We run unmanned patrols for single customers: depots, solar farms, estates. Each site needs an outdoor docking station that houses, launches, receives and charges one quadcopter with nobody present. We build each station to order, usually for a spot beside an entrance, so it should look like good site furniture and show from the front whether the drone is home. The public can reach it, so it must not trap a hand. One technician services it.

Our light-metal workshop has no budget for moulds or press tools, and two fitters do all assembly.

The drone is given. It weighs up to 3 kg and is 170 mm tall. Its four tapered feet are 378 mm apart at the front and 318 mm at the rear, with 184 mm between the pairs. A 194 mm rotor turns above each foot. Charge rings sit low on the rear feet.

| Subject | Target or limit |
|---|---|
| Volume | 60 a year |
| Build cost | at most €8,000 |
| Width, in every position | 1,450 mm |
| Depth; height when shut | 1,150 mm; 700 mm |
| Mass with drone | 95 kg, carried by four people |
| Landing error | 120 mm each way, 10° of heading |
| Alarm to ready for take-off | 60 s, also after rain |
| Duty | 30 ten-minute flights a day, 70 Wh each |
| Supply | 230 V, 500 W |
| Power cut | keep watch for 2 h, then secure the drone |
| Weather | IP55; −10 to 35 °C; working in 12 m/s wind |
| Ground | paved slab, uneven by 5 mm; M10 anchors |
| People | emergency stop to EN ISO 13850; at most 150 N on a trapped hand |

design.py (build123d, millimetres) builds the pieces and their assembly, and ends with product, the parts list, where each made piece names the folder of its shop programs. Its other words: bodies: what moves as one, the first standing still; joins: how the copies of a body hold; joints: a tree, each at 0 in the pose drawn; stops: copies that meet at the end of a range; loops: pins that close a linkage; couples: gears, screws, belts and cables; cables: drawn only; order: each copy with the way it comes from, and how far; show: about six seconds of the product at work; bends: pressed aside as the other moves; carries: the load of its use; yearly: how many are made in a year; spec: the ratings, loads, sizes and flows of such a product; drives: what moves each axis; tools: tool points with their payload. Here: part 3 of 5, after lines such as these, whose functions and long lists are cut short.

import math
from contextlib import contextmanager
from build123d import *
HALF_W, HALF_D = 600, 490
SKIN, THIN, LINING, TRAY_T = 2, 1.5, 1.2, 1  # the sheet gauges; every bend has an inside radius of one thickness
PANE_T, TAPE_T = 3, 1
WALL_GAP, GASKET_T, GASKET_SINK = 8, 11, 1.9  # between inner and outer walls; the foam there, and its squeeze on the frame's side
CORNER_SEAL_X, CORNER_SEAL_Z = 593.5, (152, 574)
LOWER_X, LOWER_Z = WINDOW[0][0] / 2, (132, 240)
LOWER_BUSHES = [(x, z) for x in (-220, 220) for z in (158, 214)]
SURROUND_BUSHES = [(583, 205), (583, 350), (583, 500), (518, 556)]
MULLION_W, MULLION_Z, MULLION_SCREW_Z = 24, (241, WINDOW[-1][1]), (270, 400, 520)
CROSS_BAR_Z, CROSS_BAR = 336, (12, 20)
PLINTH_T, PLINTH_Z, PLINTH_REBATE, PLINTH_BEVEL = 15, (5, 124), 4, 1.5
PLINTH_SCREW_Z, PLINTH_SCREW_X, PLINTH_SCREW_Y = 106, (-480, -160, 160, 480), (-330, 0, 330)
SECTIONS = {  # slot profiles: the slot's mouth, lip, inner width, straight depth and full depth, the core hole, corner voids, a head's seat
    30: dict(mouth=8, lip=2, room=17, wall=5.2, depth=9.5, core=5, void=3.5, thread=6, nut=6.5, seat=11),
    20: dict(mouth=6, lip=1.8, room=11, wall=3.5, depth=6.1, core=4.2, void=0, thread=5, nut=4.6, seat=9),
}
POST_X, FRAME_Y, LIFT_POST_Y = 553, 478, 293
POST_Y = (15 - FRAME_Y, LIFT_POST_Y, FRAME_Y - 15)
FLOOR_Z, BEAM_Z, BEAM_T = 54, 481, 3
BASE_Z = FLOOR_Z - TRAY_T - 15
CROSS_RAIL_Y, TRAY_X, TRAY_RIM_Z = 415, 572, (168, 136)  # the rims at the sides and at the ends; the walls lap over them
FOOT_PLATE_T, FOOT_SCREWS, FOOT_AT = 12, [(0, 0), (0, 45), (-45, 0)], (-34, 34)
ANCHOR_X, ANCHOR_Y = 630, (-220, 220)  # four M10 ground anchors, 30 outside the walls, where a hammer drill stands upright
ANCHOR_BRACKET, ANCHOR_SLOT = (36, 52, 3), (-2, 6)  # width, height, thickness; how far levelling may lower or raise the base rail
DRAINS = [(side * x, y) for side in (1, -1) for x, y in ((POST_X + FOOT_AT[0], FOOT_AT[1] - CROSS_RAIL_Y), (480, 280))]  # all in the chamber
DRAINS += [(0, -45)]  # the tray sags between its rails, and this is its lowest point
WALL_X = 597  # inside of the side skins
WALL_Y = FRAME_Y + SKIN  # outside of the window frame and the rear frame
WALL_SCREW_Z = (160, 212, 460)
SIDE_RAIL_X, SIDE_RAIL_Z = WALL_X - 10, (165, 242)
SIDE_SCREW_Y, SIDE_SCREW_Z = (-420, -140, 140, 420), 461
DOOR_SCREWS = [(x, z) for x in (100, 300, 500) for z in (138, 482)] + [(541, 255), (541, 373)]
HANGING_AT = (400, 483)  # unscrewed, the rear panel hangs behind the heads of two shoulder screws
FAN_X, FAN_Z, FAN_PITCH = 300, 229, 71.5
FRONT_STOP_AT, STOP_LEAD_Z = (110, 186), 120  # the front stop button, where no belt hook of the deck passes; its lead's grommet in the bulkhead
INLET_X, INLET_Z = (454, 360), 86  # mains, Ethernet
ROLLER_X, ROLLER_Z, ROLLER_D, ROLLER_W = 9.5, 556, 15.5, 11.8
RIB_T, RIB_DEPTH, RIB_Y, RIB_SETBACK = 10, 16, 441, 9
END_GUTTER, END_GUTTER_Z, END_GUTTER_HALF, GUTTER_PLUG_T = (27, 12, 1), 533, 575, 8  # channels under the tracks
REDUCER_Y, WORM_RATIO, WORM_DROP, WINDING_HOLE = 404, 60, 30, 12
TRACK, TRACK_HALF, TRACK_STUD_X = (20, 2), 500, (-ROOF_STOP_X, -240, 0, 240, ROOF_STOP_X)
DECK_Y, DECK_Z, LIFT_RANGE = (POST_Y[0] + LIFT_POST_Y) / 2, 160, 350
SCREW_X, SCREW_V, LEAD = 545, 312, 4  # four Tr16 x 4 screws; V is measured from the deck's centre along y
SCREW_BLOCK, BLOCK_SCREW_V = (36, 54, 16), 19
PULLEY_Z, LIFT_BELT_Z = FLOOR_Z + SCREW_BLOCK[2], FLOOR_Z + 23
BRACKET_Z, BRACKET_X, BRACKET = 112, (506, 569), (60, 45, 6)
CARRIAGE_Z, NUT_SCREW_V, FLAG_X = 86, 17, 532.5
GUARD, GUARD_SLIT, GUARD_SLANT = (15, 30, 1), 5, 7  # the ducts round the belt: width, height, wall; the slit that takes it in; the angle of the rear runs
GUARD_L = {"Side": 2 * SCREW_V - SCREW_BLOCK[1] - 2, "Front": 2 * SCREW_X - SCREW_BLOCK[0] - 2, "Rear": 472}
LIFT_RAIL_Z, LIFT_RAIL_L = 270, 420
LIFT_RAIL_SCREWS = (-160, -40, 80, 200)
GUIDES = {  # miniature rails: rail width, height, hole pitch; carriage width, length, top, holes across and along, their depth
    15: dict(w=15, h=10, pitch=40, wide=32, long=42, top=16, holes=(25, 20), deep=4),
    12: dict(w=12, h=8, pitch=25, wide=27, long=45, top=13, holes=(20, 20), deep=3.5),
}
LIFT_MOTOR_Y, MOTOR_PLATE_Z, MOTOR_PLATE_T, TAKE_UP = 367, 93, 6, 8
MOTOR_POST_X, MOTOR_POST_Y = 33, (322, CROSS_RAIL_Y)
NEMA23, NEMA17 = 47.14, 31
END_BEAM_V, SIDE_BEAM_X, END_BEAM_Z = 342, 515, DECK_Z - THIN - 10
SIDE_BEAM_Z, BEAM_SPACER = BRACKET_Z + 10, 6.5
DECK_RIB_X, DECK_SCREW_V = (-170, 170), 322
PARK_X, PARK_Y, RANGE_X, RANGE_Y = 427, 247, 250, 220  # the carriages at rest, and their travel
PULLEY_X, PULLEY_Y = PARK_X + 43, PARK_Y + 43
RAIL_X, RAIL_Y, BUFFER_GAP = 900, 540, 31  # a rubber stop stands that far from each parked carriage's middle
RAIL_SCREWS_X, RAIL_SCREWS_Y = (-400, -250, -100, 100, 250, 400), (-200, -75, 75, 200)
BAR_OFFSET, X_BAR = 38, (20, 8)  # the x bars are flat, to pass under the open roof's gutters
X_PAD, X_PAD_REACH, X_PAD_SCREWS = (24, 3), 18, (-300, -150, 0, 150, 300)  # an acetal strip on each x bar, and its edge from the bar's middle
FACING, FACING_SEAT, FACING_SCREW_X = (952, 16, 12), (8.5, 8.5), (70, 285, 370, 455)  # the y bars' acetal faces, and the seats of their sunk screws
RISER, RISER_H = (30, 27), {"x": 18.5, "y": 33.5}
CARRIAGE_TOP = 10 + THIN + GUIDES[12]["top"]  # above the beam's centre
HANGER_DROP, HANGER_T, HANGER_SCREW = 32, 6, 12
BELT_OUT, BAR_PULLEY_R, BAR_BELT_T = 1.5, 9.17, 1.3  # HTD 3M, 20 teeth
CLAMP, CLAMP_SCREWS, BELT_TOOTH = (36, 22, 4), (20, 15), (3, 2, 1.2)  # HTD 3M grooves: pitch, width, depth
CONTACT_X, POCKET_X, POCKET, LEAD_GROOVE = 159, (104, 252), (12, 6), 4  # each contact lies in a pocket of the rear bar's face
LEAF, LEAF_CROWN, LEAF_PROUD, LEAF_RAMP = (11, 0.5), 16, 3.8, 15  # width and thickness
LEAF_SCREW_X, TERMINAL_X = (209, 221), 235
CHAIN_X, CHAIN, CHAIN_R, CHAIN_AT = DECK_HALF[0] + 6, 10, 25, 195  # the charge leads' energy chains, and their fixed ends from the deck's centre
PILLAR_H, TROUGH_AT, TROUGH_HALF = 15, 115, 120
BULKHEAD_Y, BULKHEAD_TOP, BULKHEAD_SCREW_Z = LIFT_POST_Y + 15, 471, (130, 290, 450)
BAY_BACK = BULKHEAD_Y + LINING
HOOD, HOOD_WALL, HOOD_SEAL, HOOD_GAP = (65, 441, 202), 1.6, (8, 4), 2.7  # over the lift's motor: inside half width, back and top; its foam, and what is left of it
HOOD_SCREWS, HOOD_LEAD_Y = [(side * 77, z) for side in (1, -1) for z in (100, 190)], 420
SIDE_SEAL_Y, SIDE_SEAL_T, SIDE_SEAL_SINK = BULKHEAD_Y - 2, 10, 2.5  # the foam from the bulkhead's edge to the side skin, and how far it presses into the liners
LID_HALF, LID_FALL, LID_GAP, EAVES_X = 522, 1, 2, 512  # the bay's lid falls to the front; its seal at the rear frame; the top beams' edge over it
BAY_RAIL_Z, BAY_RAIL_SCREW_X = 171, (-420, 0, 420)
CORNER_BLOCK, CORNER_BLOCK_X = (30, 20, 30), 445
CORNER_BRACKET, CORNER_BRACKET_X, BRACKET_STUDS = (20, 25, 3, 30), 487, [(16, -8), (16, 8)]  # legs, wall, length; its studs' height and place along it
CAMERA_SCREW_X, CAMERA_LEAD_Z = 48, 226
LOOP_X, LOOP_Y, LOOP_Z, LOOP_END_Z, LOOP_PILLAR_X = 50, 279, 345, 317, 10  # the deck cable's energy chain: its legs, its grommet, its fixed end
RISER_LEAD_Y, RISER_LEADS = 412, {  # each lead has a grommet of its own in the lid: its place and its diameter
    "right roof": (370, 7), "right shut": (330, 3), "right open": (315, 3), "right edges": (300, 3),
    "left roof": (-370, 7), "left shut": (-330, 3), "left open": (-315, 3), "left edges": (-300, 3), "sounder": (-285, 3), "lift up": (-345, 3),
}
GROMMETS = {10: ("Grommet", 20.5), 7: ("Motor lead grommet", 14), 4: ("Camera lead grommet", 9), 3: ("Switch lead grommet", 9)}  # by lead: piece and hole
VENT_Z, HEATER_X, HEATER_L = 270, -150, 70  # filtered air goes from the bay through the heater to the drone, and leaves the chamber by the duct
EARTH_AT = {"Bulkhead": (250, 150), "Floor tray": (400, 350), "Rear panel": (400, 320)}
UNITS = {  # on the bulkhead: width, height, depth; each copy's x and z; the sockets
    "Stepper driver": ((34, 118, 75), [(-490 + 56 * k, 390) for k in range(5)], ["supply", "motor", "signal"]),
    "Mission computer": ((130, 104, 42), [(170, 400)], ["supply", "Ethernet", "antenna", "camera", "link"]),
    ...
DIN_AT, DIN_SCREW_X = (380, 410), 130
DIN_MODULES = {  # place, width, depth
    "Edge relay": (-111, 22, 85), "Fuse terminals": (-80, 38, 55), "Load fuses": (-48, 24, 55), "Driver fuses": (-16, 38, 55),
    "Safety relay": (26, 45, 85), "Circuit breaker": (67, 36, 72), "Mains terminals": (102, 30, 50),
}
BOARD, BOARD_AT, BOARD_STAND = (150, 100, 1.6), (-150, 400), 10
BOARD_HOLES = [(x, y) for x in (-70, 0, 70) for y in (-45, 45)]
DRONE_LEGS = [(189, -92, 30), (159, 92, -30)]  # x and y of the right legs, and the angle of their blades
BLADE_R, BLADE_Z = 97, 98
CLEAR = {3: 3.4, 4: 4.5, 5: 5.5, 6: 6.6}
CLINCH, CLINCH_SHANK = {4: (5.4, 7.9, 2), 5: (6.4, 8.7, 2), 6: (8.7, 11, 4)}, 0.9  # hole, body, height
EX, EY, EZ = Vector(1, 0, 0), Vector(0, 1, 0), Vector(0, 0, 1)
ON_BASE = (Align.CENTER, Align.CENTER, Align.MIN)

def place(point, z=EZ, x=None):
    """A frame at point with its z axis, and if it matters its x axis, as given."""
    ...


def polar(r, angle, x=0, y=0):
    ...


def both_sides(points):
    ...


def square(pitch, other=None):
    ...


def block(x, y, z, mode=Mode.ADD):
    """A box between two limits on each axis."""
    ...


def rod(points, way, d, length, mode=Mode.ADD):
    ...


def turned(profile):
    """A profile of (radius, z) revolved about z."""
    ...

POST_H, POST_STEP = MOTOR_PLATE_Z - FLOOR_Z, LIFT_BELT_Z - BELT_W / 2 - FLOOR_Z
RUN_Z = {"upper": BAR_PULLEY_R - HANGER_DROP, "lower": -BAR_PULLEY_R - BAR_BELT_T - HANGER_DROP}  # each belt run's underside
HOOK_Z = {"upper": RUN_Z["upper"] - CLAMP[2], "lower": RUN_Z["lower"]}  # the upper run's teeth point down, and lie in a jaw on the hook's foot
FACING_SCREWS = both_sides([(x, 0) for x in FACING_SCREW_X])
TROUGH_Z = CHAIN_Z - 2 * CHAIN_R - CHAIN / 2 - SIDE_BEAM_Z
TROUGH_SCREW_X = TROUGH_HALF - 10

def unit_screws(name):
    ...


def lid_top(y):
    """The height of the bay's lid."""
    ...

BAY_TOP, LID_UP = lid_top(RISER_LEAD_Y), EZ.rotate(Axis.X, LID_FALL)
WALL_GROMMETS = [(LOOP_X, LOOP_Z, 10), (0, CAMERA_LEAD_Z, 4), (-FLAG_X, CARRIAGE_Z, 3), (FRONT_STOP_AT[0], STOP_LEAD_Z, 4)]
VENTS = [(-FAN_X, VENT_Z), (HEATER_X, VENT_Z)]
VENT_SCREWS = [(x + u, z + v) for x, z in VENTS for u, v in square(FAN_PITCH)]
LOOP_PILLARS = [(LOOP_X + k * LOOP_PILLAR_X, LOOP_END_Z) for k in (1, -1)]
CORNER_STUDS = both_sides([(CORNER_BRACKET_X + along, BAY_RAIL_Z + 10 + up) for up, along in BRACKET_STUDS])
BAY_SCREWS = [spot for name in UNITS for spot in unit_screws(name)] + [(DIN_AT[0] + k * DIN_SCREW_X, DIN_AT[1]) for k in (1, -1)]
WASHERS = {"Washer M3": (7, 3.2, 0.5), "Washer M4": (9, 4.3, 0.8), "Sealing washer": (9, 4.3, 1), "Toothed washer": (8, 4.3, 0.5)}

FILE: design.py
def make_ring_terminal(m):  # its barrel toward +y
    with BuildPart() as lug:
        rod([(0, 0)], EZ, 2 * m, 0.8)
        block((-2, 2), (0, 9), (0, 0.8))
        block((-2.2, 2.2), (7, 14), (0, 4.4))
        rod([(0, 0)], EZ, m + 0.3, 0.8, Mode.SUBTRACT)
    return lug.part


def make_fan():  # 80 x 80 x 25
    with BuildPart() as fan:
        with BuildSketch():
            RectangleRounded(80, 80, 4)
            Circle(38, mode=Mode.SUBTRACT)
            Circle(16)
            with PolarLocations(26, 7):
                Rectangle(28, 7, rotation=20)
        extrude(amount=25)
        rod(square(FAN_PITCH), EZ, 4, 25, Mode.SUBTRACT)
    return fan.part


def make_heater():  # it draws air in at its back, and blows it out between its fins at z = 0
    with BuildPart() as heater:
        with BuildSketch():
            RectangleRounded(80, 80, 4)
            with GridLocations(1, 8, 1, 7):
                Rectangle(52, 5, mode=Mode.SUBTRACT)
        extrude(amount=HEATER_L)
        for x in (-15, 15):  # keyed sockets
            block((x - 7, x + 7), (-44, -40), (HEATER_L - 20, HEATER_L - 10))
        rod(square(FAN_PITCH), EZ, 4, 12, Mode.SUBTRACT)
    return heater.part


def make_filter_grille():
    with BuildPart() as grille:
        with BuildSketch():
            RectangleRounded(92, 92, 5)
            with GridLocations(1, 9, 1, 7):
                Rectangle(58, 5, mode=Mode.SUBTRACT)
        extrude(amount=8)
        rod(square(FAN_PITCH), EZ, CLEAR[4], 8, Mode.SUBTRACT)
    return grille.part


def make_panel_fitting(profile):
    """A round fitting in a panel's hole; the panel's face is z = 0."""
    with BuildPart() as fitting:
        turned(profile)
    return fitting.part


def make_grommet(lead):  # its membrane grips one lead
    r, t = GROMMETS[lead][1] / 2, LINING
    barb = r + (0.8 if lead > 4 else 0.4)
    return make_panel_fitting([(lead / 2, -t - 2), (r, -t - 2), (barb, -t - 0.8), (barb, -t), (r, -t), (r, 0), (r + 2.5, 0), (r + 2.5, 2), (lead / 2, 2)])


GLAND = [(4.5, -9), (10, -9), (10, 0), (13, 0), (13, 4), (12, 4), (12, 20), (8, 26), (4.5, 26)]
STOP_BUTTON = [(0, -40), (6, -40), (6, -30), (9, -30), (9, -12), (11, -12), (11, 0), (15, 0), (15, 8), (10, 8), (10, 14), (20, 14), (20, 21), (12, 25), (0, 25)]
ANTENNA = [(0, -12), (10, -12), (10, 0), (32, 0), (30, 12), (22, 16), (0, 16)]
WINDING_PLUG = [(0, -THIN - 0.8), (6, -THIN - 0.8), (6.6, -THIN - 0.2), (6.6, -THIN), (WINDING_HOLE / 2, -THIN), (WINDING_HOLE / 2, 0), (9, 0), (8, 1.5), (0, 1.5)]
DRAIN_VALVE = [(0, -6), (2, -6), (5.5, -TRAY_T - 1.5), (6.3, -TRAY_T - 0.6), (6.3, -TRAY_T), (5.5, -TRAY_T), (5.5, 0), (7.5, 0), (7.5, 0.8), (4, 0.8), (4, -2.5), (0, -5.4)]
BUFFER = [(0, -7), (2, -7), (2, 0), (7.5, 0), (7.5, 12), (6.5, 13), (0, 13)]


def make_deck_camera():  # a lens between two lamps, looking toward -y
    with BuildPart() as camera:
        block((-CAMERA_SCREW_X - 8, CAMERA_SCREW_X + 8), (-9, 9), (0, 2))
        block((-CAMERA_SCREW_X + 7, CAMERA_SCREW_X - 7), (-6, 9), (2, 22))
        rod([(x, -6, 12) for x in (-30, 0, 30)], -EY, 14, 3)
        rod([(k * CAMERA_SCREW_X, 0) for k in (1, -1)], EZ, CLEAR[4], 2, Mode.SUBTRACT)
    return camera.part


def make_junction_box():
    with BuildPart() as box:
        block((-42, 42), (-9, 9), (0, 2))
        block((-28, 28), (-20, 10), (0, 19))
        block((-8, 8), (-24, -20), (4, 19))  # the energy chain's moving end
        rod([(k * 35, 0) for k in (1, -1)], EZ, CLEAR[4], 2, Mode.SUBTRACT)
    return box.part


# ---------------------------------------------------------------- the drone, standing on z = 0 with its nose toward -y


def make_drone_airframe():
    with BuildPart() as airframe:
        with BuildSketch(Plane.XY.offset(56)) as hull:
            Rectangle(156, 100)
            chamfer(hull.vertices(), 16)
        extrude(amount=28)
        with BuildSketch(Plane.XY.offset(36)):
            with Locations((0, -22)):
                RectangleRounded(82, 206, 8)
        extrude(amount=48)
        rod([(0, -125, 58)], -EY, 26, 6)  # camera
        for x, y, _ in both_sides(DRONE_LEGS):
            root = Vector(math.copysign(70, x), math.copysign(34, y), 70)
            arm = Vector(x, y, 68) - root
            rod([root], arm.normalized(), 15, arm.length)
            rod([root - EZ * 40], EZ, 18, 54)
            rod([(x, y, 56)], EZ, 27, 33)
            rod([(x, y, 89)], EZ, 22, 3)
            with Locations((x, y, 0)):
                Cone(4.5, 10, 56, align=ON_BASE)
        rod(both_sides([(35, 74, 84)]), EZ, 6, 14)
        rod(both_sides([(35, 74, 98)]), EZ, 3, 70)  # aerials
    return airframe.part


def make_drone_cover():
    with BuildPart() as cover:
        with BuildSketch() as plate:
            Rectangle(164, 104)
            chamfer(plate.vertices(), 14)
            with Locations((0, -90)):
                RectangleRounded(82, 70, 8)
            with Locations((0, -50)):
                Rectangle(60, 20)
        extrude(amount=4)
        with Locations((0, -8, 4)):
            Cone(48, 42, 8, align=ON_BASE)
        rod([(0, -8, 12)], EZ, 60, 3)
        rod(both_sides([(70, -34, 4), (70, 34, 4)]), EZ, 9, 3)
    return cover.part


def make_drone_propeller():
    stations = [(7, 7, 5), (18, 13, 22), (34, 24, 20), (60, 19, 14), (BLADE_R, 7, 9)]  # radius, chord, pitch angle
    with BuildPart() as propeller:
        for way in (1, -1):
            for r, chord, angle in stations:
                with BuildSketch(Plane(origin=(way * r, 0, 6), x_dir=way * EY, z_dir=way * EX)):
                    Ellipse(chord / 2, 1.2, rotation=angle)
            loft(ruled=True)
        rod([(0, 0)], EZ, 18, 9)
        rod([(0, 0, 9)], EZ, 9, 4)
    return propeller.part


# ---------------------------------------------------------------- where each copy sits, in the order of assembly

PLACES, BODY_OF, JOINS, SLOTS, SCREWS = {}, {}, [], {}, {}
BENCHES = [[]]  # the steps of the product, and of each group that is being built aside
NAMED = {}  # the copies that joints, couples and drives speak of


def copy(piece, spot, body):
    PLACES.setdefault(piece, []).append(spot)
    BODY_OF[name := f"{piece}-{len(PLACES[piece])}"] = body
    return name


def step(names, way=None, travel=0, **how):
    BENCHES[-1].append({"put": names, **({"from": Vector(way), "travel": travel} if way is not None else {}), **how})


def put(piece, spots, way=None, travel=0, body="frame", join=None, **how):
    """One step of the order. join: (copy, kind) for what holds it where no screw does."""
    names = [copy(piece, spot, body) for spot in (spots if isinstance(spots, list) else [spots])]
    step(names, way, travel, **how)
    JOINS.extend([name, *join] for name in names if join)
    return names if isinstance(spots, list) else names[0]


def put_unit(parts, way=None, travel=0):
    """A bought unit's parts, each (piece, spot, body), go in together."""
    step(names := [copy(*part) for part in parts], way, travel)
    return names


@contextmanager
def bench(name, way=None, travel=0, **how):
    BENCHES.append([])
    yield
    steps = BENCHES.pop()
    BENCHES[0].append({"group": name, "steps": steps})
    step(["@" + name], way, travel, **how)


def put_member(piece, centre, along, x, way=None, travel=0, body="frame"):
    """A slot profile goes in with its slot nuts slid in from one end."""
    name, size = f"{piece}-{len(PLACES.get(piece, [])) + 1}", 30 if piece in ("Base rail", "Cross rail", "Post", "Front post") else 20
    with bench(f"{name} with nuts", way, travel):
        put(piece, place(centre, along, x), body=body)
        step(nuts := [], along, 2 * HALF_W)
    SLOTS[name] = (size, Vector(along), nuts)
    return name


def screws(head, m, length, points, way, body="frame", path=None):
    """Screws whose heads bear at points; way is the side that they come from, path their way out of a tight place."""
    SCREWS[piece := f"{head} screw M{m}x{length}"] = (head, m, length)
    spots = [place(p, way) for p in points]
    return put(piece, spots, body=body, path=path) if path else put(piece, spots, way, length + 2, body)


def slot_nuts(m, points, way, member, grip):
    size, along, nuts = SLOTS[member]
    nuts.extend(copy(f"Slot nut {size} M{m}", place(Vector(p) - way * grip, way, along), BODY_OF[member]) for p in points)


def slot_screws(head, m, length, points, way, member, grip, path=None):
    slot_nuts(m, points, way, member, grip)
    return screws(head, m, length, points, way, BODY_OF[member], path)


def washers(piece, points, way, body="frame", path=None):
    """Lays washers on a face, and gives the seats of the heads that bear on them."""
    spots = [place(p, way) for p in points]
    put(piece, spots, body=body, path=path) if path else put(piece, spots, way, 6, body)
    return [Vector(p) + way * WASHERS[piece][2] for p in points]


def clinch_nuts(m, points, way, sheet):
    put(f"Clinch nut M{m}", [place(p, way) for p in points], way, 5, join=(sheet, "press"))


def bearing(kind, spot, way, inner_body, outer_body, travel=15):
    return put_unit([(f"Bearing {kind} inner ring", spot, inner_body), (f"Bearing {kind} outer ring", spot, outer_body)], way, travel)


def at(frame, *point):
    return (frame * Pos(*point)).position


EARTH_POINTS = {  # on each sheet's face in the bay, y along the lead
    "Floor tray": Pos(*EARTH_AT["Floor tray"], FLOOR_Z),
    "Bulkhead": place((EARTH_AT["Bulkhead"][0], BULKHEAD_Y + LINING, EARTH_AT["Bulkhead"][1]), EY, -EX),
    "Rear panel": place((EARTH_AT["Rear panel"][0], HALF_D - SKIN, EARTH_AT["Rear panel"][1]), -EY, EX),
}


def earth_point(sheet, t):
    """A stud of its own in bare metal, with toothed washer, ring terminal and nut."""
    spot = EARTH_POINTS[sheet]
    way = at(spot, 0, 0, 1) - spot.position
    put("Earth stud", spot * Pos(0, 0, -t), -way, 12, join=(f"{sheet}-1", "press"))
    for piece, z in (("Toothed washer", 0), ("Earth lug", 0.5), ("Nut M4", 1.3)):
        put(piece, spot * Pos(0, 0, z), way, 12)


def sensor(point, way, toward, body="frame"):
    """A switch on its packer, looking toward its target; gives the seat of its screw."""
    put("Switch packer", place(point, way, toward), way, 15, body)
    put("Proximity switch", place(point + way * SKIN, way, toward), way, 15, body)
    return point + way * (SKIN + 3.5)


def lay_base():
    rails, cross, y = {}, {}, CROSS_RAIL_Y
    rails[1] = put_member("Base rail", (POST_X, 0, BASE_Z), EY, EX)
    for end in (1, -1):
        cross[end] = put_member("Cross rail", (0, end * y, BASE_Z), EX, EY, -EX, 30)
    rails[-1] = put_member("Base rail", (-POST_X, 0, BASE_Z), -EY, -EX, -EX, 30)
    for side in (1, -1):
        screws("Cap", 6, 35, [(side * (POST_X + 5.5), end * y, BASE_Z) for end in (1, -1)], side * EX)
    under = BASE_Z - 15 - FOOT_PLATE_T
    for side, end, turn in ((1, -1, 0), (1, 1, 90), (-1, 1, 180), (-1, -1, 270)):
        corner = Pos(side * POST_X, end * y, under) * Rot(0, 0, turn)
        put("Foot plate", corner, -EZ, 20)
        for spot in [at(corner, *p, 0) for p in FOOT_SCREWS]:
            slot_screws("Button", 6, 20, [spot], -EZ, rails[side] if abs(spot.X) > POST_X - 1 else cross[end], FOOT_PLATE_T)
        put("Levelling foot", Pos(at(corner, *FOOT_AT, -under)), -EZ, 50)
    for side in (1, -1):
        put("Anchor bracket", [place((0, y, 0), EZ, side * EX) for y in ANCHOR_Y], side * EX, 20)
        slot_screws("Button", 6, 10, [(side * (POST_X + 15 + ANCHOR_BRACKET[2]), y, BASE_Z) for y in ANCHOR_Y], side * EX, rails[side], ANCHOR_BRACKET[2])
    with bench("floor tray", EZ, 30):
        tray = put("Floor tray", Pos(0, 0, FLOOR_Z))
        clinch_nuts(6, both_sides([(MOTOR_POST_X, MOTOR_POST_Y[0], FLOOR_Z - TRAY_T)]), -EZ, tray)
        for side in (1, -1):
            clinch_nuts(4, [(side * (TRAY_X - TRAY_T), v, PLINTH_SCREW_Z) for v in PLINTH_SCREW_Y], -side * EX, tray)
        earth_point("Floor tray", TRAY_T)
        put("Drain valve", [Pos(x, y, FLOOR_Z) for x, y in DRAINS], EZ, 10, join=(tray, "snap"))
    for x in INLET_X:
        put("Cable gland", place((x, FRAME_Y, INLET_Z), EY), EY, 15)
        put("Nut M20", place((x, FRAME_Y - TRAY_T, INLET_Z), -EY), -EY, 15)
    for piece, end in (("Plinth front", -1), ("Plinth rear", 1)):
        put(piece, place((0, end * FRAME_Y, 0), -end * EY, end * EX), end * EY, 40)
        put("Plinth screw", [place((u, end * (FRAME_Y - TRAY_T), PLINTH_SCREW_Z), -end * EY) for u in PLINTH_SCREW_X], -end * EY, 16)
    for side in (1, -1):
        put("Plinth side", place((side * TRAY_X, 0, 0), -side * EX, -side * EY), side * EX, 20)
        screws("Button", 4, 20, washers("Washer M4", [(side * (TRAY_X + PLINTH_T), v, PLINTH_SCREW_Z) for v in PLINTH_SCREW_Y], side * EX), side * EX)
    return rails, cross


CORNERS = {f"{fore} {hand} screw": (side, end) for hand, side in (("right", 1), ("left", -1)) for fore, end in (("front", -1), ("rear", 1))}
POSTS = {}


def screw_block(body, z, way):
    """A lead screw's bearing in its block, lowered onto z; gives the inner ring and the seats of its two screws."""
    side, end = CORNERS[body]
    spot = Pos(side * SCREW_X, DECK_Y + end * SCREW_V, z) * Rot(0, 0, 90 - 90 * side)
    with bench(f"{body} {way} bearing", EZ, 30):
        housing = put("Screw bearing block", spot)
        inner, outer = bearing("6000", spot * Pos(0, 0, SCREW_BLOCK[2] - 8), EZ, body, "frame")
    JOINS.append([outer, housing, "press"])
    return inner, [at(spot, POST_X - SCREW_X, k * BLOCK_SCREW_V, SCREW_BLOCK[2] - 5.5) for k in (1, -1)]


def lay_lift_drive(rails, cross):
    for body, (side, end) in CORNERS.items():
        inner, seats = screw_block(body, FLOOR_Z, "lower")
        slot_screws("Cap", 5, 20, seats, EZ, rails[side], seats[0].Z - BASE_Z - 15)
        axis = Vector(side * SCREW_X, DECK_Y + end * SCREW_V, 0)
        spindle = Pos(axis + EZ * PULLEY_Z) * Rot(0, 0, 90 + 90 * side)
        with bench(body, EZ, 80):
            screw, nut = put_unit([("Lead screw", spindle, body), ("Lead nut", Pos(axis + EZ * (BRACKET_Z - BRACKET[2])), "deck")])
            pulley = put("Screw pulley", spindle, -EZ, 40, body)
            screws("Set", 4, 6, [at(spindle, 10.5, 0, 17)], -side * EX, body)
        JOINS.append([inner, screw, "glue"])  # retaining compound
        NAMED[body] = dict(screw=screw, nut=nut, pulley=pulley)
    front, rear = MOTOR_POST_Y
    for side, hand in ((1, "right"), (-1, "left")):
        put("Motor post", Pos(side * MOTOR_POST_X, rear, FLOOR_Z), EZ, 20)
        post = put("Motor post", Pos(side * MOTOR_POST_X, front, FLOOR_Z), EZ, 20)
        inner, NAMED[f"{hand} back idler"] = bearing("6200", Pos(side * MOTOR_POST_X, front, FLOOR_Z + POST_STEP), EZ, "frame", f"{hand} back idler", 30)
        JOINS.append([inner, post, "glue"])  # the standing ring is a slide fit, set with retaining compound
    top = MOTOR_PLATE_Z + MOTOR_PLATE_T
    with bench("lift motor", EZ, 40):
        put("Lift motor plate", Pos(0, LIFT_MOTOR_Y, MOTOR_PLATE_Z))
        spot = place((0, LIFT_MOTOR_Y, top), -EZ, EY)
        NAMED["lift motor"] = put_unit([("Stator 57", spot, "frame"), ("Rotor 57", spot, "lift motor")], EZ, 30)
        screws("Cap", 5, 10, [(x, LIFT_MOTOR_Y + y, top + 5) for x, y in square(NEMA23)], EZ)
        NAMED["lift pulley"] = put("Lift motor pulley", place((0, LIFT_MOTOR_Y, PULLEY_Z), EZ, EY), -EZ, 30, "lift motor")
        screws("Set", 4, 6, [(0, LIFT_MOTOR_Y + 9.5, PULLEY_Z + 17)], EY, "lift motor")
    slot_screws("Button", 6, 55, both_sides([(MOTOR_POST_X, rear, top)]), EZ, cross[1], top - BASE_Z - 15)
    screws("Button", 6, 50, both_sides([(MOTOR_POST_X, front, top)]), EZ)
    guards = [("Front", (0, DECK_Y - SCREW_V - 16), EX, EZ)]
    for side in (1, -1):
        x, y = polar(-21 - GUARD_L["Rear"] / 2, -GUARD_SLANT, SCREW_X, DECK_Y + SCREW_V + 14)
        guards += [("Side", (side * (SCREW_X + 16), DECK_Y), EY, -side * EX), ("Rear", (side * x, y), EX.rotate(Axis.Z, -side * GUARD_SLANT), EZ)]
    for kind, centre, along, way in guards:
        put(f"{kind} belt guard", place((*centre, FLOOR_Z + GUARD[1] / 2), along, EZ.cross(along)), way, 40, join=("Floor tray-1", "glue"))
    # To renew the belt, prop the raised deck, unbolt the bearing blocks and wind each screw 25 up through its beam's slot: the belt passes under its lower block.
    put("Lift belt", Pos(0, 0, LIFT_BELT_Z), in_place="wound")  # endless: laid into the guards' slits, and slipped under the motor's pulley with the plate slid forward

def lay_lift_guides():
    guide = GUIDES[15]
    for body, (side, end) in CORNERS.items():
        x, y, inward = side * POST_X, POST_Y[end > 0], -end * EY
        face, top = Vector(x, y, 0) + inward * 15, Vector(side * SCREW_X, DECK_Y + end * SCREW_V, BRACKET_Z)
        with bench(f"{body} guide", EZ, 460):
            POSTS[side, end] = post = put_member("Post" if end > 0 else "Front post", (x, y, (FLOOR_Z + BEAM_Z) / 2), EZ, side * EX)
            put_unit([("Lift rail", place(face + EZ * LIFT_RAIL_Z, inward, EZ), "frame"), ("Lift carriage", place(face + EZ * CARRIAGE_Z, inward, EZ), "deck")], inward, 20)
            slot_screws("Cap", 3, 12, [face + inward * 5.5 + EZ * (LIFT_RAIL_Z + z) for z in LIFT_RAIL_SCREWS], inward, post, 5.5)
            put("Lift bracket A" if side == end else "Lift bracket B", Pos(top) * Rot(0, 0, 90 - 90 * side), inward, 20, "deck")
            if body == "rear left screw":
                put("Switch flag", place((-FLAG_X, face.Y - guide["top"], CARRIAGE_Z), EY, EZ), EY, 60, "deck")
            seats = [face + inward * (guide["top"] + BRACKET[2]) + Vector(u, 0, CARRIAGE_Z + v) for u, v in square(*guide["holes"])]
            screws("Cap", 3, 10, washers("Washer M3", seats, inward, "deck"), inward, "deck")
        screws("Cap", 6, 35, [(x, y, BASE_Z - 5.5)], -EZ)
        screws("Cap", 4, 14, [top + EY * k * NUT_SCREW_V for k in (1, -1)], EZ, "deck")
    put("Cross bar", place((0, POST_Y[0], CROSS_BAR_Z), EX, EY), -EY, 40)
    for side in (1, -1):
        screws("Cap", 6, 35, [(side * (POST_X + 5.5), POST_Y[0], CROSS_BAR_Z)], side * EX)
    for z in (CARRIAGE_Z, CARRIAGE_Z + LIFT_RANGE):  # they see the flag across 1 mm, down and up, and are set in the post's slot
        seat = sensor(Vector(15 - POST_X, LIFT_POST_Y, z), EX, -EY)
        slot_screws("Cap", 3, 12, [seat], EX, POSTS[-1, 1], SKIN + 3.5, [EX * 60, EZ * 450])


def lay_bay():
    front, back = BULKHEAD_Y, BAY_BACK

    def behind(x, z, off=0):
        return place((x, back + off, z), EY, -EX)

    with bench("bulkhead", EZ, 400):
        wall = put("Bulkhead", place((0, front, 0), -EY, EX))
        clinch_nuts(4, [(x, front, z) for x, z in BAY_SCREWS + HOOD_SCREWS], -EY, wall)
        stands = [(BOARD_AT[0] + x, front, BOARD_AT[1] + z) for x, z in BOARD_HOLES]
        put("Board standoff", [place(p, EY) for p in stands], -EY, 14, join=(wall, "press"))
        put("Bracket stud", [place((x, back, z), -EY) for x, z in CORNER_STUDS], EY, 12, join=(wall, "press"))
        for x, z, d in WALL_GROMMETS:
            put(GROMMETS[d][0], place((x, back, z), EY), EY, 8, join=(wall, "snap"))
        for x, d in RISER_LEADS.values():
            put(GROMMETS[d][0], place((x, RISER_LEAD_Y, BAY_TOP), LID_UP), LID_UP, 8, join=(wall, "snap"))
        put("Lid side seal", [place((side * ((LID_HALF + EAVES_X) / 2 + LINING), 0, 0), EX, EY) for side in (1, -1)], EZ, 15, join=(wall, "glue"))
        put("Lid rear seal", place((0, FRAME_Y - LID_GAP / 4, lid_top(FRAME_Y) - 4), EY, EZ), EY, 15, join=(wall, "glue"))
        earth_point("Bulkhead", LINING)
        rail = put_member("Bay rail", (0, front - 10, BAY_RAIL_Z), EX, EY, -EY, 20)
        slot_screws("Button", 4, 6, [(x, back, BAY_RAIL_Z) for x in BAY_RAIL_SCREW_X], EY, rail, LINING)
        put("Deck camera", Pos(0, front - 10, BAY_RAIL_Z + 10), -EY, 30)
        slot_screws("Button", 4, 6, both_sides([(CAMERA_SCREW_X, front - 10, BAY_RAIL_Z + 12)]), EZ, rail, 2)
        for side in (1, -1):
            put("Corner block", Pos(side * CORNER_BLOCK_X, front - 10, BAY_RAIL_Z + 10), -EY, 30)
            slot_screws("Button", 4, 35, [(side * CORNER_BLOCK_X, front - 10, BAY_RAIL_Z + 10 + CORNER_BLOCK[2])], EZ, rail, CORNER_BLOCK[2])
            put("Corner bracket", place((side * CORNER_BRACKET_X, front, BAY_RAIL_Z + 10), -EX, -EY), -EY, 30)
            slot_screws("Button", 4, 8, [(side * CORNER_BRACKET_X, front - 10, BAY_RAIL_Z + 10 + CORNER_BRACKET[2])], EZ, rail, CORNER_BRACKET[2])
        put("Nut M3", [place((x, front - CORNER_BRACKET[2], z), -EY) for x, z in CORNER_STUDS], -EY, 25)
        put("Chain pillar", [place((x, front, z), -EY, EZ) for x, z in LOOP_PILLARS], -EY, 10)
        put("Nut M4", [behind(x, z) for x, z in LOOP_PILLARS], EY, 180)
        put("Deck chain end", place((LOOP_X, front - PILLAR_H, LOOP_END_Z), -EY, EX), -EY, 10)
        screws("Button", 4, 8, [(x, front - PILLAR_H - 2, z) for x, z in LOOP_PILLARS], -EY)
        with bench("air duct", EY, 180):
            duct = put("Air duct", behind(*VENTS[0]))
            put("Heat-set insert", [place((x, back, z), -EY) for x, z in VENT_SCREWS[:4]], -EY, 10, join=(duct, "press"))
        put("Heater", behind(*VENTS[1]), EY, 180)
        put("Vent louvre", [place((x, front, z), -EY) for x, z in VENTS], -EY, 15)
        screws("Button", 4, 16, [(x, front - 8, z) for x, z in VENT_SCREWS], -EY)
        for name, (_, spots, _) in UNITS.items():
            put(name, [behind(x, z) for x, z in spots], EY, 180)
            screws("Button", 4, 8, [(x, back + 2.5, z) for x, z in unit_screws(name)], EY)
        put("Controller board", behind(*BOARD_AT, BOARD_STAND - LINING), EY, 180)
        screws("Button", 3, 6, [Vector(p) + EY * (BOARD_STAND + BOARD[2]) for p in stands], EY)
        din = put("DIN rail", behind(*DIN_AT), EY, 180)
        screws("Button", 4, 6, [(DIN_AT[0] + k * DIN_SCREW_X, back + 1, DIN_AT[1]) for k in (1, -1)], EY)
        for name, (x, _, _) in DIN_MODULES.items():
            put(name, behind(DIN_AT[0] + x, DIN_AT[1]), EY, 180, join=(din, "snap"))
    for side in (1, -1):
        slot_screws("Button", 6, 8, [(side * POST_X, back, z) for z in BULKHEAD_SCREW_Z], EY, POSTS[side, 1], LINING)
        POSTS[side, 2] = put_member("Post", (side * POST_X, POST_Y[2], (FLOOR_Z + BEAM_Z) / 2), EZ, EX, EZ, 80)
        screws("Cap", 6, 35, [(side * POST_X, POST_Y[2], BASE_Z - 5.5)], -EZ)
    JOINS.append([wall, "Floor tray-1", "glue"])  # a bed of sealant, which runs on up the tray's rims
    put("Hood seal", Location(), path=[EY * 10 + EZ * 10, EZ * 145, EY * 200], join=(wall, "glue"))
    with bench("lift hood", path=[EY * 10 + EZ * 10, EZ * 90, EY * 200]):
        hood = put("Lift hood", Location())
        put(GROMMETS[7][0], Pos(0, HOOD_LEAD_Y, HOOD[2] + LINING), EZ, 8, join=(hood, "snap"))
    over_rim = [EY * 90, EZ * 60, EY * 120]
    screws("Button", 4, 10, washers("Washer M4", [(x, back + HOOD_GAP + 2, z) for x, z in HOOD_SCREWS], EY, path=over_rim), EY, path=over_rim)


HANDS = ((1, "right", Location()), (-1, "left", Rot(0, 0, 180)))


def lay_walls():
    for side, hand, turn in HANDS:
        with bench(f"{hand} side rails", side * EX, 30):  # they slide through the bay's side seal
            NAMED[f"{hand} rail"] = put_member("Side rail", (side * SIDE_RAIL_X, 0, SIDE_RAIL_Z[0]), EY, EX)
            seal = put("Bay side seal", place((0, SIDE_SEAL_Y, 0), -side * EY, side * EX), EY, 200)
            put_member("Side rail", (side * SIDE_RAIL_X, 0, SIDE_RAIL_Z[1]), EY, EX, -EY, 200)
        JOINS.append([seal, POSTS[side, 1], "glue"])
        with bench(f"{hand} top beam", EZ, 40):
            beam = put(f"Top beam {hand}", turn * Pos(0, 0, BEAM_Z))
            clinch_nuts(5, [(side * POST_X, DECK_Y + end * SCREW_V + k * BLOCK_SCREW_V, BEAM_Z) for end in (1, -1) for k in (1, -1)], -EZ, beam)
            clinch_nuts(4, [(side * (WALL_X - BEAM_T), y, SIDE_SCREW_Z) for y in SIDE_SCREW_Y], -side * EX, beam)
        screws("Button", 6, 16, [(side * POST_X, y, BEAM_Z + BEAM_T) for y in POST_Y], EZ)
    for end, piece, posts in ((-1, "Window frame", -1), (1, "Rear frame", 2)):
        out = end * EY

        def wall(y, x=0):
            return place((x, end * y, 0), out, -end * EX)

        with bench(piece.lower(), out, 40):
            plate = put(piece, wall(FRAME_Y))
            put("Track stud", [place((x, end * WALL_Y, ROLLER_Z), -out) for x in TRACK_STUD_X], out, 12, join=(plate, "press"))
            w, h, t = END_GUTTER
            gutter = put("End gutter", place((0, end * (FRAME_Y - w / 2), END_GUTTER_Z), EZ, end * EX), -out, 30, join=(plate, "glue"))  # sealant, round the weep holes too
            plugs = both_sides([(END_GUTTER_HALF - GUTTER_PLUG_T / 2, end * (FRAME_Y - w / 2), END_GUTTER_Z + (h + t) / 2)])
            put("Gutter plug", [place(p, EX, EY) for p in plugs], EZ, 40, join=(gutter, "glue"))
            put("Track", place((0, end * FRAME_Y, ROLLER_Z), -out, EX), -out, 12)
            put("Nut M4", [place((x, end * (FRAME_Y - TRACK[1]), ROLLER_Z), -out) for x in TRACK_STUD_X[1:-1]], -out, 25)
            if end < 0:
                for _, _, turn in HANDS:
                    flat = turn * place((0, 0, 0), -EY, EX)
                    tape = put("Glazing tape", Pos(0, -WALL_Y - TAPE_T / 2, 0) * flat, out, 10, join=(plate, "glue"))
                    put("Pane", Pos(0, -WALL_Y - TAPE_T - PANE_T / 2, 0) * flat, out, 10, join=(tape, "glue"))
                put("Stop seal", wall(WALL_Y - GASKET_SINK) * Pos(*FRONT_STOP_AT, 0), out, 15, join=(plate, "glue"))
                put("Mullion", wall(WALL_Y), out, 15)
                screws("Button", 3, 6, [(0, -FRAME_Y, z) for z in MULLION_SCREW_Z], EY)
            else:
                put("Door standoff", [place((x, FRAME_Y, z), EY) for x, z in both_sides(DOOR_SCREWS)], -EY, 14, join=(plate, "press"))
                pins = both_sides([(HANGING_AT[0], FRAME_Y, HANGING_AT[1])])
                clinch_nuts(5, pins, -EY, plate)
                put("Door gasket", wall(WALL_Y - GASKET_SINK), out, 15, join=(plate, "glue"))
                put("Hanging screw", [place(Vector(p) + EY * CLINCH_SHANK, EY) for p in pins], EY, 30)
        for side in (1, -1):
            slot_screws("Button", 6, 10, [(side * POST_X, end * WALL_Y, z) for z in WALL_SCREW_Z], out, POSTS[side, posts], SKIN)
        screws("Button", 5, 16, both_sides([(SIDE_RAIL_X, end * WALL_Y, z) for z in SIDE_RAIL_Z]), out)
        JOINS.extend([plate, other, "glue"] for other in ("Floor tray-1", "Top beam right-1", "Top beam left-1"))  # beads of sealant
        if end < 0:
            put("Surround tape", wall(WALL_Y), out, 15, join=(plate, "glue"))
        put("Corner seal", [Pos(side * CORNER_SEAL_X, end * (WALL_Y + WALL_GAP / 2), 0) for side in (1, -1)], out, 15, join=(plate, "glue"))
    inside = HALF_D - SKIN
    for piece, x, bushes in (("Front surround", 0, both_sides(SURROUND_BUSHES)), ("Stop panel", LOWER_X, LOWER_BUSHES), ("Lower panel", -LOWER_X, LOWER_BUSHES)):
        spot = place((x, -inside, 0), -EY, EX)
        with bench(f"{piece.lower()} at {x:.0f}", -EY, 60):
            panel = put(piece, spot)
            put("Weld bush", [place((x + u, -inside, z), EY) for u, z in bushes], EY, 15, join=(panel, "weld"))  # capacitor stud welding
            if not x:
                put("Wiper", spot, EY, 15, join=(panel, "glue"))
                JOINS.append([panel, "Surround tape-1", "glue"])
            if piece == "Stop panel":
                u, z = FRONT_STOP_AT
                put("Stop button", place((u, -HALF_D, z), -EY), -EY, 50)
                put("Nut M22", place((u, -inside, z), EY), EY, 50)
        for side in (1, -1):
            screws("Button", 4, 8, [(x + u, -FRAME_Y, z) for u, z in bushes if u * side > 0], EY, path=[EY * 45, EZ * 480 if x else EX * side * 120])


BARS = {  # the way the rails run, the beams' offset and height, rest, pulleys, rail screws, the bars at + and -, the cross shaft's end
    "x": dict(run=EX, across=EY, beam=END_BEAM_V, z=END_BEAM_Z, park=PARK_X, pulley=PULLEY_X, screws=RAIL_SCREWS_X, bars={1: "right bar", -1: "left bar"}, shaft=1, travel=RANGE_X),
    "y": dict(run=EY, across=EX, beam=SIDE_BEAM_X, z=SIDE_BEAM_Z, park=PARK_Y, pulley=PULLEY_Y, screws=RAIL_SCREWS_Y, bars={1: "rear bar", -1: "front bar"}, shaft=-1, travel=RANGE_Y),
}
BEAM_CORE = 10 - SECTIONS[20]["depth"]  # from a beam's centre to the seat of a screw that goes through it


def on_edge(axis, end, along=0, out=0, up=0):
    """A point by one of an axis's two beams: along the rails, outward of the beam's centre, and above it."""
    a = BARS[axis]
    return Vector(0, DECK_Y, a["z"] + up) + a["across"] * end * (a["beam"] + out) + a["run"] * along


def pulley_stations(axis):
    """Each corner of an axis's two belts: its beam, what turns there, where, and the way out."""
    a = BARS[axis]
    return [(end, "shaft" if sign == a["shaft"] else "motor" if end > 0 else "idler", on_edge(axis, end, sign * a["pulley"], -10, -HANGER_DROP), a["across"] * end) for sign in (1, -1) for end in (1, -1)]


def lay_deck_frame():
    beams = {("x", 1): put_member("End beam", on_edge("x", 1), EX, EY, body="deck")}
    ribs = put("Deck rib", [place((x, DECK_Y, END_BEAM_Z), EY) for x in DECK_RIB_X], -EY, 30, "deck")
    beams["x", -1] = put_member("End beam", on_edge("x", -1), -EX, -EY, -EY, 30, "deck")
    for end in (1, -1):
        screws("Cap", 5, 25, [on_edge("x", end, x, BEAM_CORE) for x in DECK_RIB_X], end * EY, "deck")
    for side in (1, -1):
        put("Beam spacer", [Pos(on_edge("y", side, end * END_BEAM_V, 0, 10)) for end in (1, -1)], -EZ, 15, "deck")
        beams["y", side] = put_member("Side beam", on_edge("y", side), EY, -EX, -EZ, 30, "deck")
        slot_screws("Cap", 5, 25, [on_edge("x", end, side * SIDE_BEAM_X, 0, BEAM_CORE) for end in (1, -1)], EZ, beams["y", side], BEAM_CORE + 10 + BEAM_SPACER)
    for axis, a in BARS.items():
        for end, kind, point, out in pulley_stations(axis):
            spot = place(point, out, EZ.cross(out))
            plate = put({"shaft": "Bearing hanger", "motor": "Motor hanger", "idler": "Idler hanger"}[kind], spot, -out, 15, "deck")
            slot_screws("Button", 4, 10, [at(spot, k * HANGER_SCREW, HANGER_DROP, -HANGER_T) for k in (1, -1)], -out, beams[axis, end], HANGER_T)
            if kind == "shaft":
                NAMED[axis, end, "ring"], outer = bearing("688", spot * Pos(0, 0, -5), out, f"{axis} shaft", "deck", 30)
                JOINS.append([outer, plate, "press"])
    for side in (1, -1):
        inward, faces = -side * EX, [on_edge("y", side, TROUGH_AT + k * TROUGH_SCREW_X, -10) for k in (1, -1)]
        put("Switch packer", [place(p, inward, EY) for p in faces], inward, 15, "deck")
        put("Chain trough", place(on_edge("y", side, TROUGH_AT), EZ, EZ.cross(inward)), inward, 15, "deck")
        slot_screws("Button", 3, 8, [p + inward * (SKIN + TRAY_T) for p in faces], inward, beams["y", side], SKIN + TRAY_T)
        seat = on_edge("y", side, CHAIN_AT, CHAIN_X - SIDE_BEAM_X, TROUGH_Z)
        put("Chain end", place(seat, EZ, -EY), inward, 20, "deck")
        screws("Button", 4, 8, [seat + EZ * 2], EZ, "deck", [EZ * 10, inward * 20])
        put("Nut M4", place(seat - EZ * TRAY_T, -EZ), -EZ, 10, "deck")
    plate = put("Deck plate", Pos(0, DECK_Y, DECK_Z - THIN), EZ, 30, "deck")
    JOINS.extend([plate, rib, "glue"] for rib in ribs)
    return beams


def lay_belts(axis):
    a, big = BARS[axis], axis.upper()
    centre = Vector(0, DECK_Y, a["z"] - HANGER_DROP) + a["run"] * a["shaft"] * a["pulley"]
    shaft = put(f"{big} cross shaft", place(centre, -EZ, a["run"]), a["across"], 2 * a["beam"] + 30, f"{axis} shaft")
    for end, kind, point, out in pulley_stations(axis):
        spot, body = place(point, out, out.cross(EZ)), f"{axis} {kind}"
        if kind == "idler":
            NAMED[axis, end, kind] = put_unit([("Idler wheel", spot, body), ("Idler sleeve", spot, "deck")], out, 30)[0]
            screws("Button", 5, 25, [point + out * 18], out, "deck")
            continue
        if kind == "motor":
            face = place(point - out * HANGER_T, out, -EZ)
            NAMED[body] = put_unit([("Stator 42", face, "deck"), ("Rotor 42", face, body)], -out, 30)
            screws("Countersunk", 3, 10, [at(spot, *p, 0) for p in square(NEMA17)], out, "deck")
        else:
            JOINS.append([NAMED[axis, end, "ring"], shaft, "glue"])  # retaining compound
        NAMED[axis, end, kind] = put("Bar motor pulley" if kind == "motor" else "Shaft pulley", spot, out, 30, body)
        screws("Set", 3, 4, [at(spot, 0, 6 if kind == "motor" else 7.5, 3.2)], -EZ, body)
    for end in (1, -1):
        NAMED[axis, end, "belt"] = put(f"{big} belt", place(on_edge(axis, end, 0, BELT_OUT, -HANGER_DROP), a["across"], a["run"]), body="deck", in_place="threaded")


def lay_contacts(face, bar):
    """The rear bar's two contacts, in the carrier at face, and the moving ends of their leads' chains."""
    for side in (1, -1):
        floor = place(face - EY * (FACING[2] - POCKET[1]), -EY, side * EX)
        with bench(f"contact at {side * CONTACT_X}", -EY, 15):  # a screw and nut of its own clamp the terminal, metal to metal
            put("Contact leaf", floor, body="rear bar")
            put("Charge lug", floor * Pos(TERMINAL_X, 0, LEAF[1]) * Rot(0, 0, -90), -EY, 15, "rear bar")
            screws("Button", 3, 6, [at(floor, TERMINAL_X, 0, LEAF[1] + 0.8)], -EY, "rear bar")
            put("Nut M3", place(at(floor, TERMINAL_X, 0, 0), EY), EY, 10, "rear bar")
        screws("Button", 3, 6, [at(floor, x, 0, LEAF[1]) for x in LEAF_SCREW_X], -EY, "rear bar")
        under = face + Vector(side * CHAIN_X, 10, -10)
        slot_nuts(4, [under], -EZ, bar, 0)
        (seat,) = washers("Washer M4", [under], -EZ, "rear bar")
        put("Chain pillar", place(seat, -EZ, EY), -EZ, 10, "rear bar")
        put("Chain end", place(seat - EZ * PILLAR_H, -EZ, -EY), -EZ, 10, "rear bar")
        screws("Button", 4, 8, [seat - EZ * (PILLAR_H + 2)], -EZ, "rear bar")


def lay_bar(axis, body, centre, behind):
    """A bar with the acetal face along which the drone's legs slide."""
    with bench(body, EZ, 50):
        if axis == "x":
            bar = put("X bar", place(centre, EY, EX), body=body)
            pad = place(centre + EZ * X_BAR[1] / 2, EZ, behind)
            put("X pad", pad, EZ, 15, body)
            screws("Button", 3, 8, [at(pad, 0, y, X_PAD[1]) for y in X_PAD_SCREWS], EZ, body)
        else:
            bar = put_member("Y bar", centre, EX, EY, body=body)
            pad, grip = place(centre - behind * 10, -behind, EX), FACING[2] - FACING_SEAT[1]
            put("Contact carrier" if body == "rear bar" else "Y pad", pad, -behind, 15, body)
            slot_screws("Button", 4, 8, [at(pad, *spot, grip) for spot in FACING_SCREWS], -behind, bar, grip)
            if body == "rear bar":
                lay_contacts(pad.position, bar)
    return bar


def lay_bars(axis, beams):
    a, big, guide = BARS[axis], axis.upper(), GUIDES[12]
    seat, top = 10 + THIN, CARRIAGE_TOP + SKIN + RISER_H[axis]
    for end in (1, -1):
        if axis == "y":
            put("Rail packer", place(on_edge(axis, end, up=10), EZ, a["run"]), EZ, 15, "deck")
        carriages = [(f"{big} carriage", place(on_edge(axis, end, sign * a["park"], 0, seat), EZ, a["run"]), body) for sign, body in a["bars"].items()]
        put_unit([(f"{big} rail", place(on_edge(axis, end, up=seat), EZ, a["run"]), "deck"), *carriages], EZ, 20)
        slot_screws("Cap", 3, 10, [on_edge(axis, end, s, 0, seat + 3.5) for s in a["screws"]], EZ, beams[axis, end], THIN + 3.5)
        stops = [on_edge(axis, end, sign * (a["park"] + BUFFER_GAP), 0, seat) for sign in a["bars"]]
        slot_nuts(4, stops, EZ, beams[axis, end], THIN)
        put("Rubber stop", [Pos(p) for p in stops], EZ, 25, "deck")
    for sign, body in a["bars"].items():
        run, behind, park = "upper" if sign > 0 else "lower", a["run"] * sign, sign * a["park"]
        for end in (1, -1):
            out, foot, over = a["across"] * end, HOOK_Z[run], RUN_Z[run] + BAR_BELT_T
            if run == "upper":
                NAMED[body, end] = put("Belt clamp", place(on_edge(axis, end, park, BELT_OUT, over), EZ, a["run"]), out, 25, body)
                put("Belt jaw", place(on_edge(axis, end, park, BELT_OUT, foot), EZ, a["run"]), out, 25, body)
            else:
                NAMED[body, end] = put("Belt clamp", place(on_edge(axis, end, park, BELT_OUT, over + CLAMP[2]), -EZ, a["run"]), out, 25, body)
            put(f"{run.title()} hook", place(on_edge(axis, end, park), EZ, out.cross(EZ)), out, 40, body)
            seats = [on_edge(axis, end, park + u, BELT_OUT + v, foot - SKIN) for u, v in square(*CLAMP_SCREWS)]
            screws("Cap", 3, 12 if run == "upper" else 8, seats, -EZ, body)
            put("X riser" if axis == "x" else "Riser", place(on_edge(axis, end, park, 0, CARRIAGE_TOP + SKIN), EZ, a["run"]), EZ, 15, body)
        half = X_BAR[1] / 2 if axis == "x" else 10
        bar = lay_bar(axis, body, Vector(0, DECK_Y, a["z"] + top - half) + a["run"] * park + behind * BAR_OFFSET, behind)
        for end in (1, -1):
            spot = place(on_edge(axis, end, park, 0, top), EZ, behind)
            put("Bar bracket", spot, EZ, 15, body)
            screws("Cap", 3, 25 if axis == "x" else 40, [at(spot, *p, THIN) for p in square(*guide["holes"])], EZ, body)
            if axis == "x":
                screws("Button", 4, 8, [at(spot, BAR_OFFSET, 0, THIN)], EZ, body)
            else:
                slot_screws("Button", 4, 6, [at(spot, BAR_OFFSET, 0, THIN)], EZ, bar, THIN)
    sign, out = -a["shaft"], a["across"]
    point = on_edge(axis, 1, sign * (a["park"] + CLAMP[0] / 2 + 19.5), 10)  # the home switch sees a belt hook's edge, and is set in the slot
    slot_screws("Cap", 3, 10, [sensor(point, out, -sign * a["run"], "deck")], out, beams[axis, 1], SKIN + 3.5)


def lay_deck():
    with bench("deck", EZ, 560):
        beams = lay_deck_frame()
        for axis in "xy":
            lay_belts(axis)
        for axis in "yx":
            lay_bars(axis, beams)
        put("Junction box", place(on_edge("x", 1, -LOOP_X, 10), EY, -EX), EY, 25, "deck")
        slot_screws("Button", 4, 6, [on_edge("x", 1, k * 35 - LOOP_X, 12) for k in (1, -1)], EY, beams["x", 1], 2)
    screws("Cap", 5, 20, [on_edge("y", side, end * DECK_SCREW_V, 0, BEAM_CORE) for side, end in CORNERS.values()], EZ, "deck")
    for body in CORNERS:
        _, seats = screw_block(body, BEAM_Z + BEAM_T, "upper")  # the screw's upper end floats in its bearing, its shoulder 0.3 under the ring
        screws("Cap", 5, 16, seats, EZ)
    stand = Pos(0, DECK_Y, DECK_Z)
    blades = [("Drone propeller", stand * Pos(x, y, BLADE_Z - 6) * Rot(0, 0, math.copysign(1, x) * angle), "drone") for x, y, angle in both_sides(DRONE_LEGS)]
    put_unit([("Drone airframe", stand, "drone"), ("Drone cover", stand * Pos(0, 0, 84), "drone"), *blades], EZ, 460)


RIB_LINES = ((-RIB_Y, -1), (0, 1), (RIB_Y, 1))  # each swan neck's y, and the side on which its inner rib lies
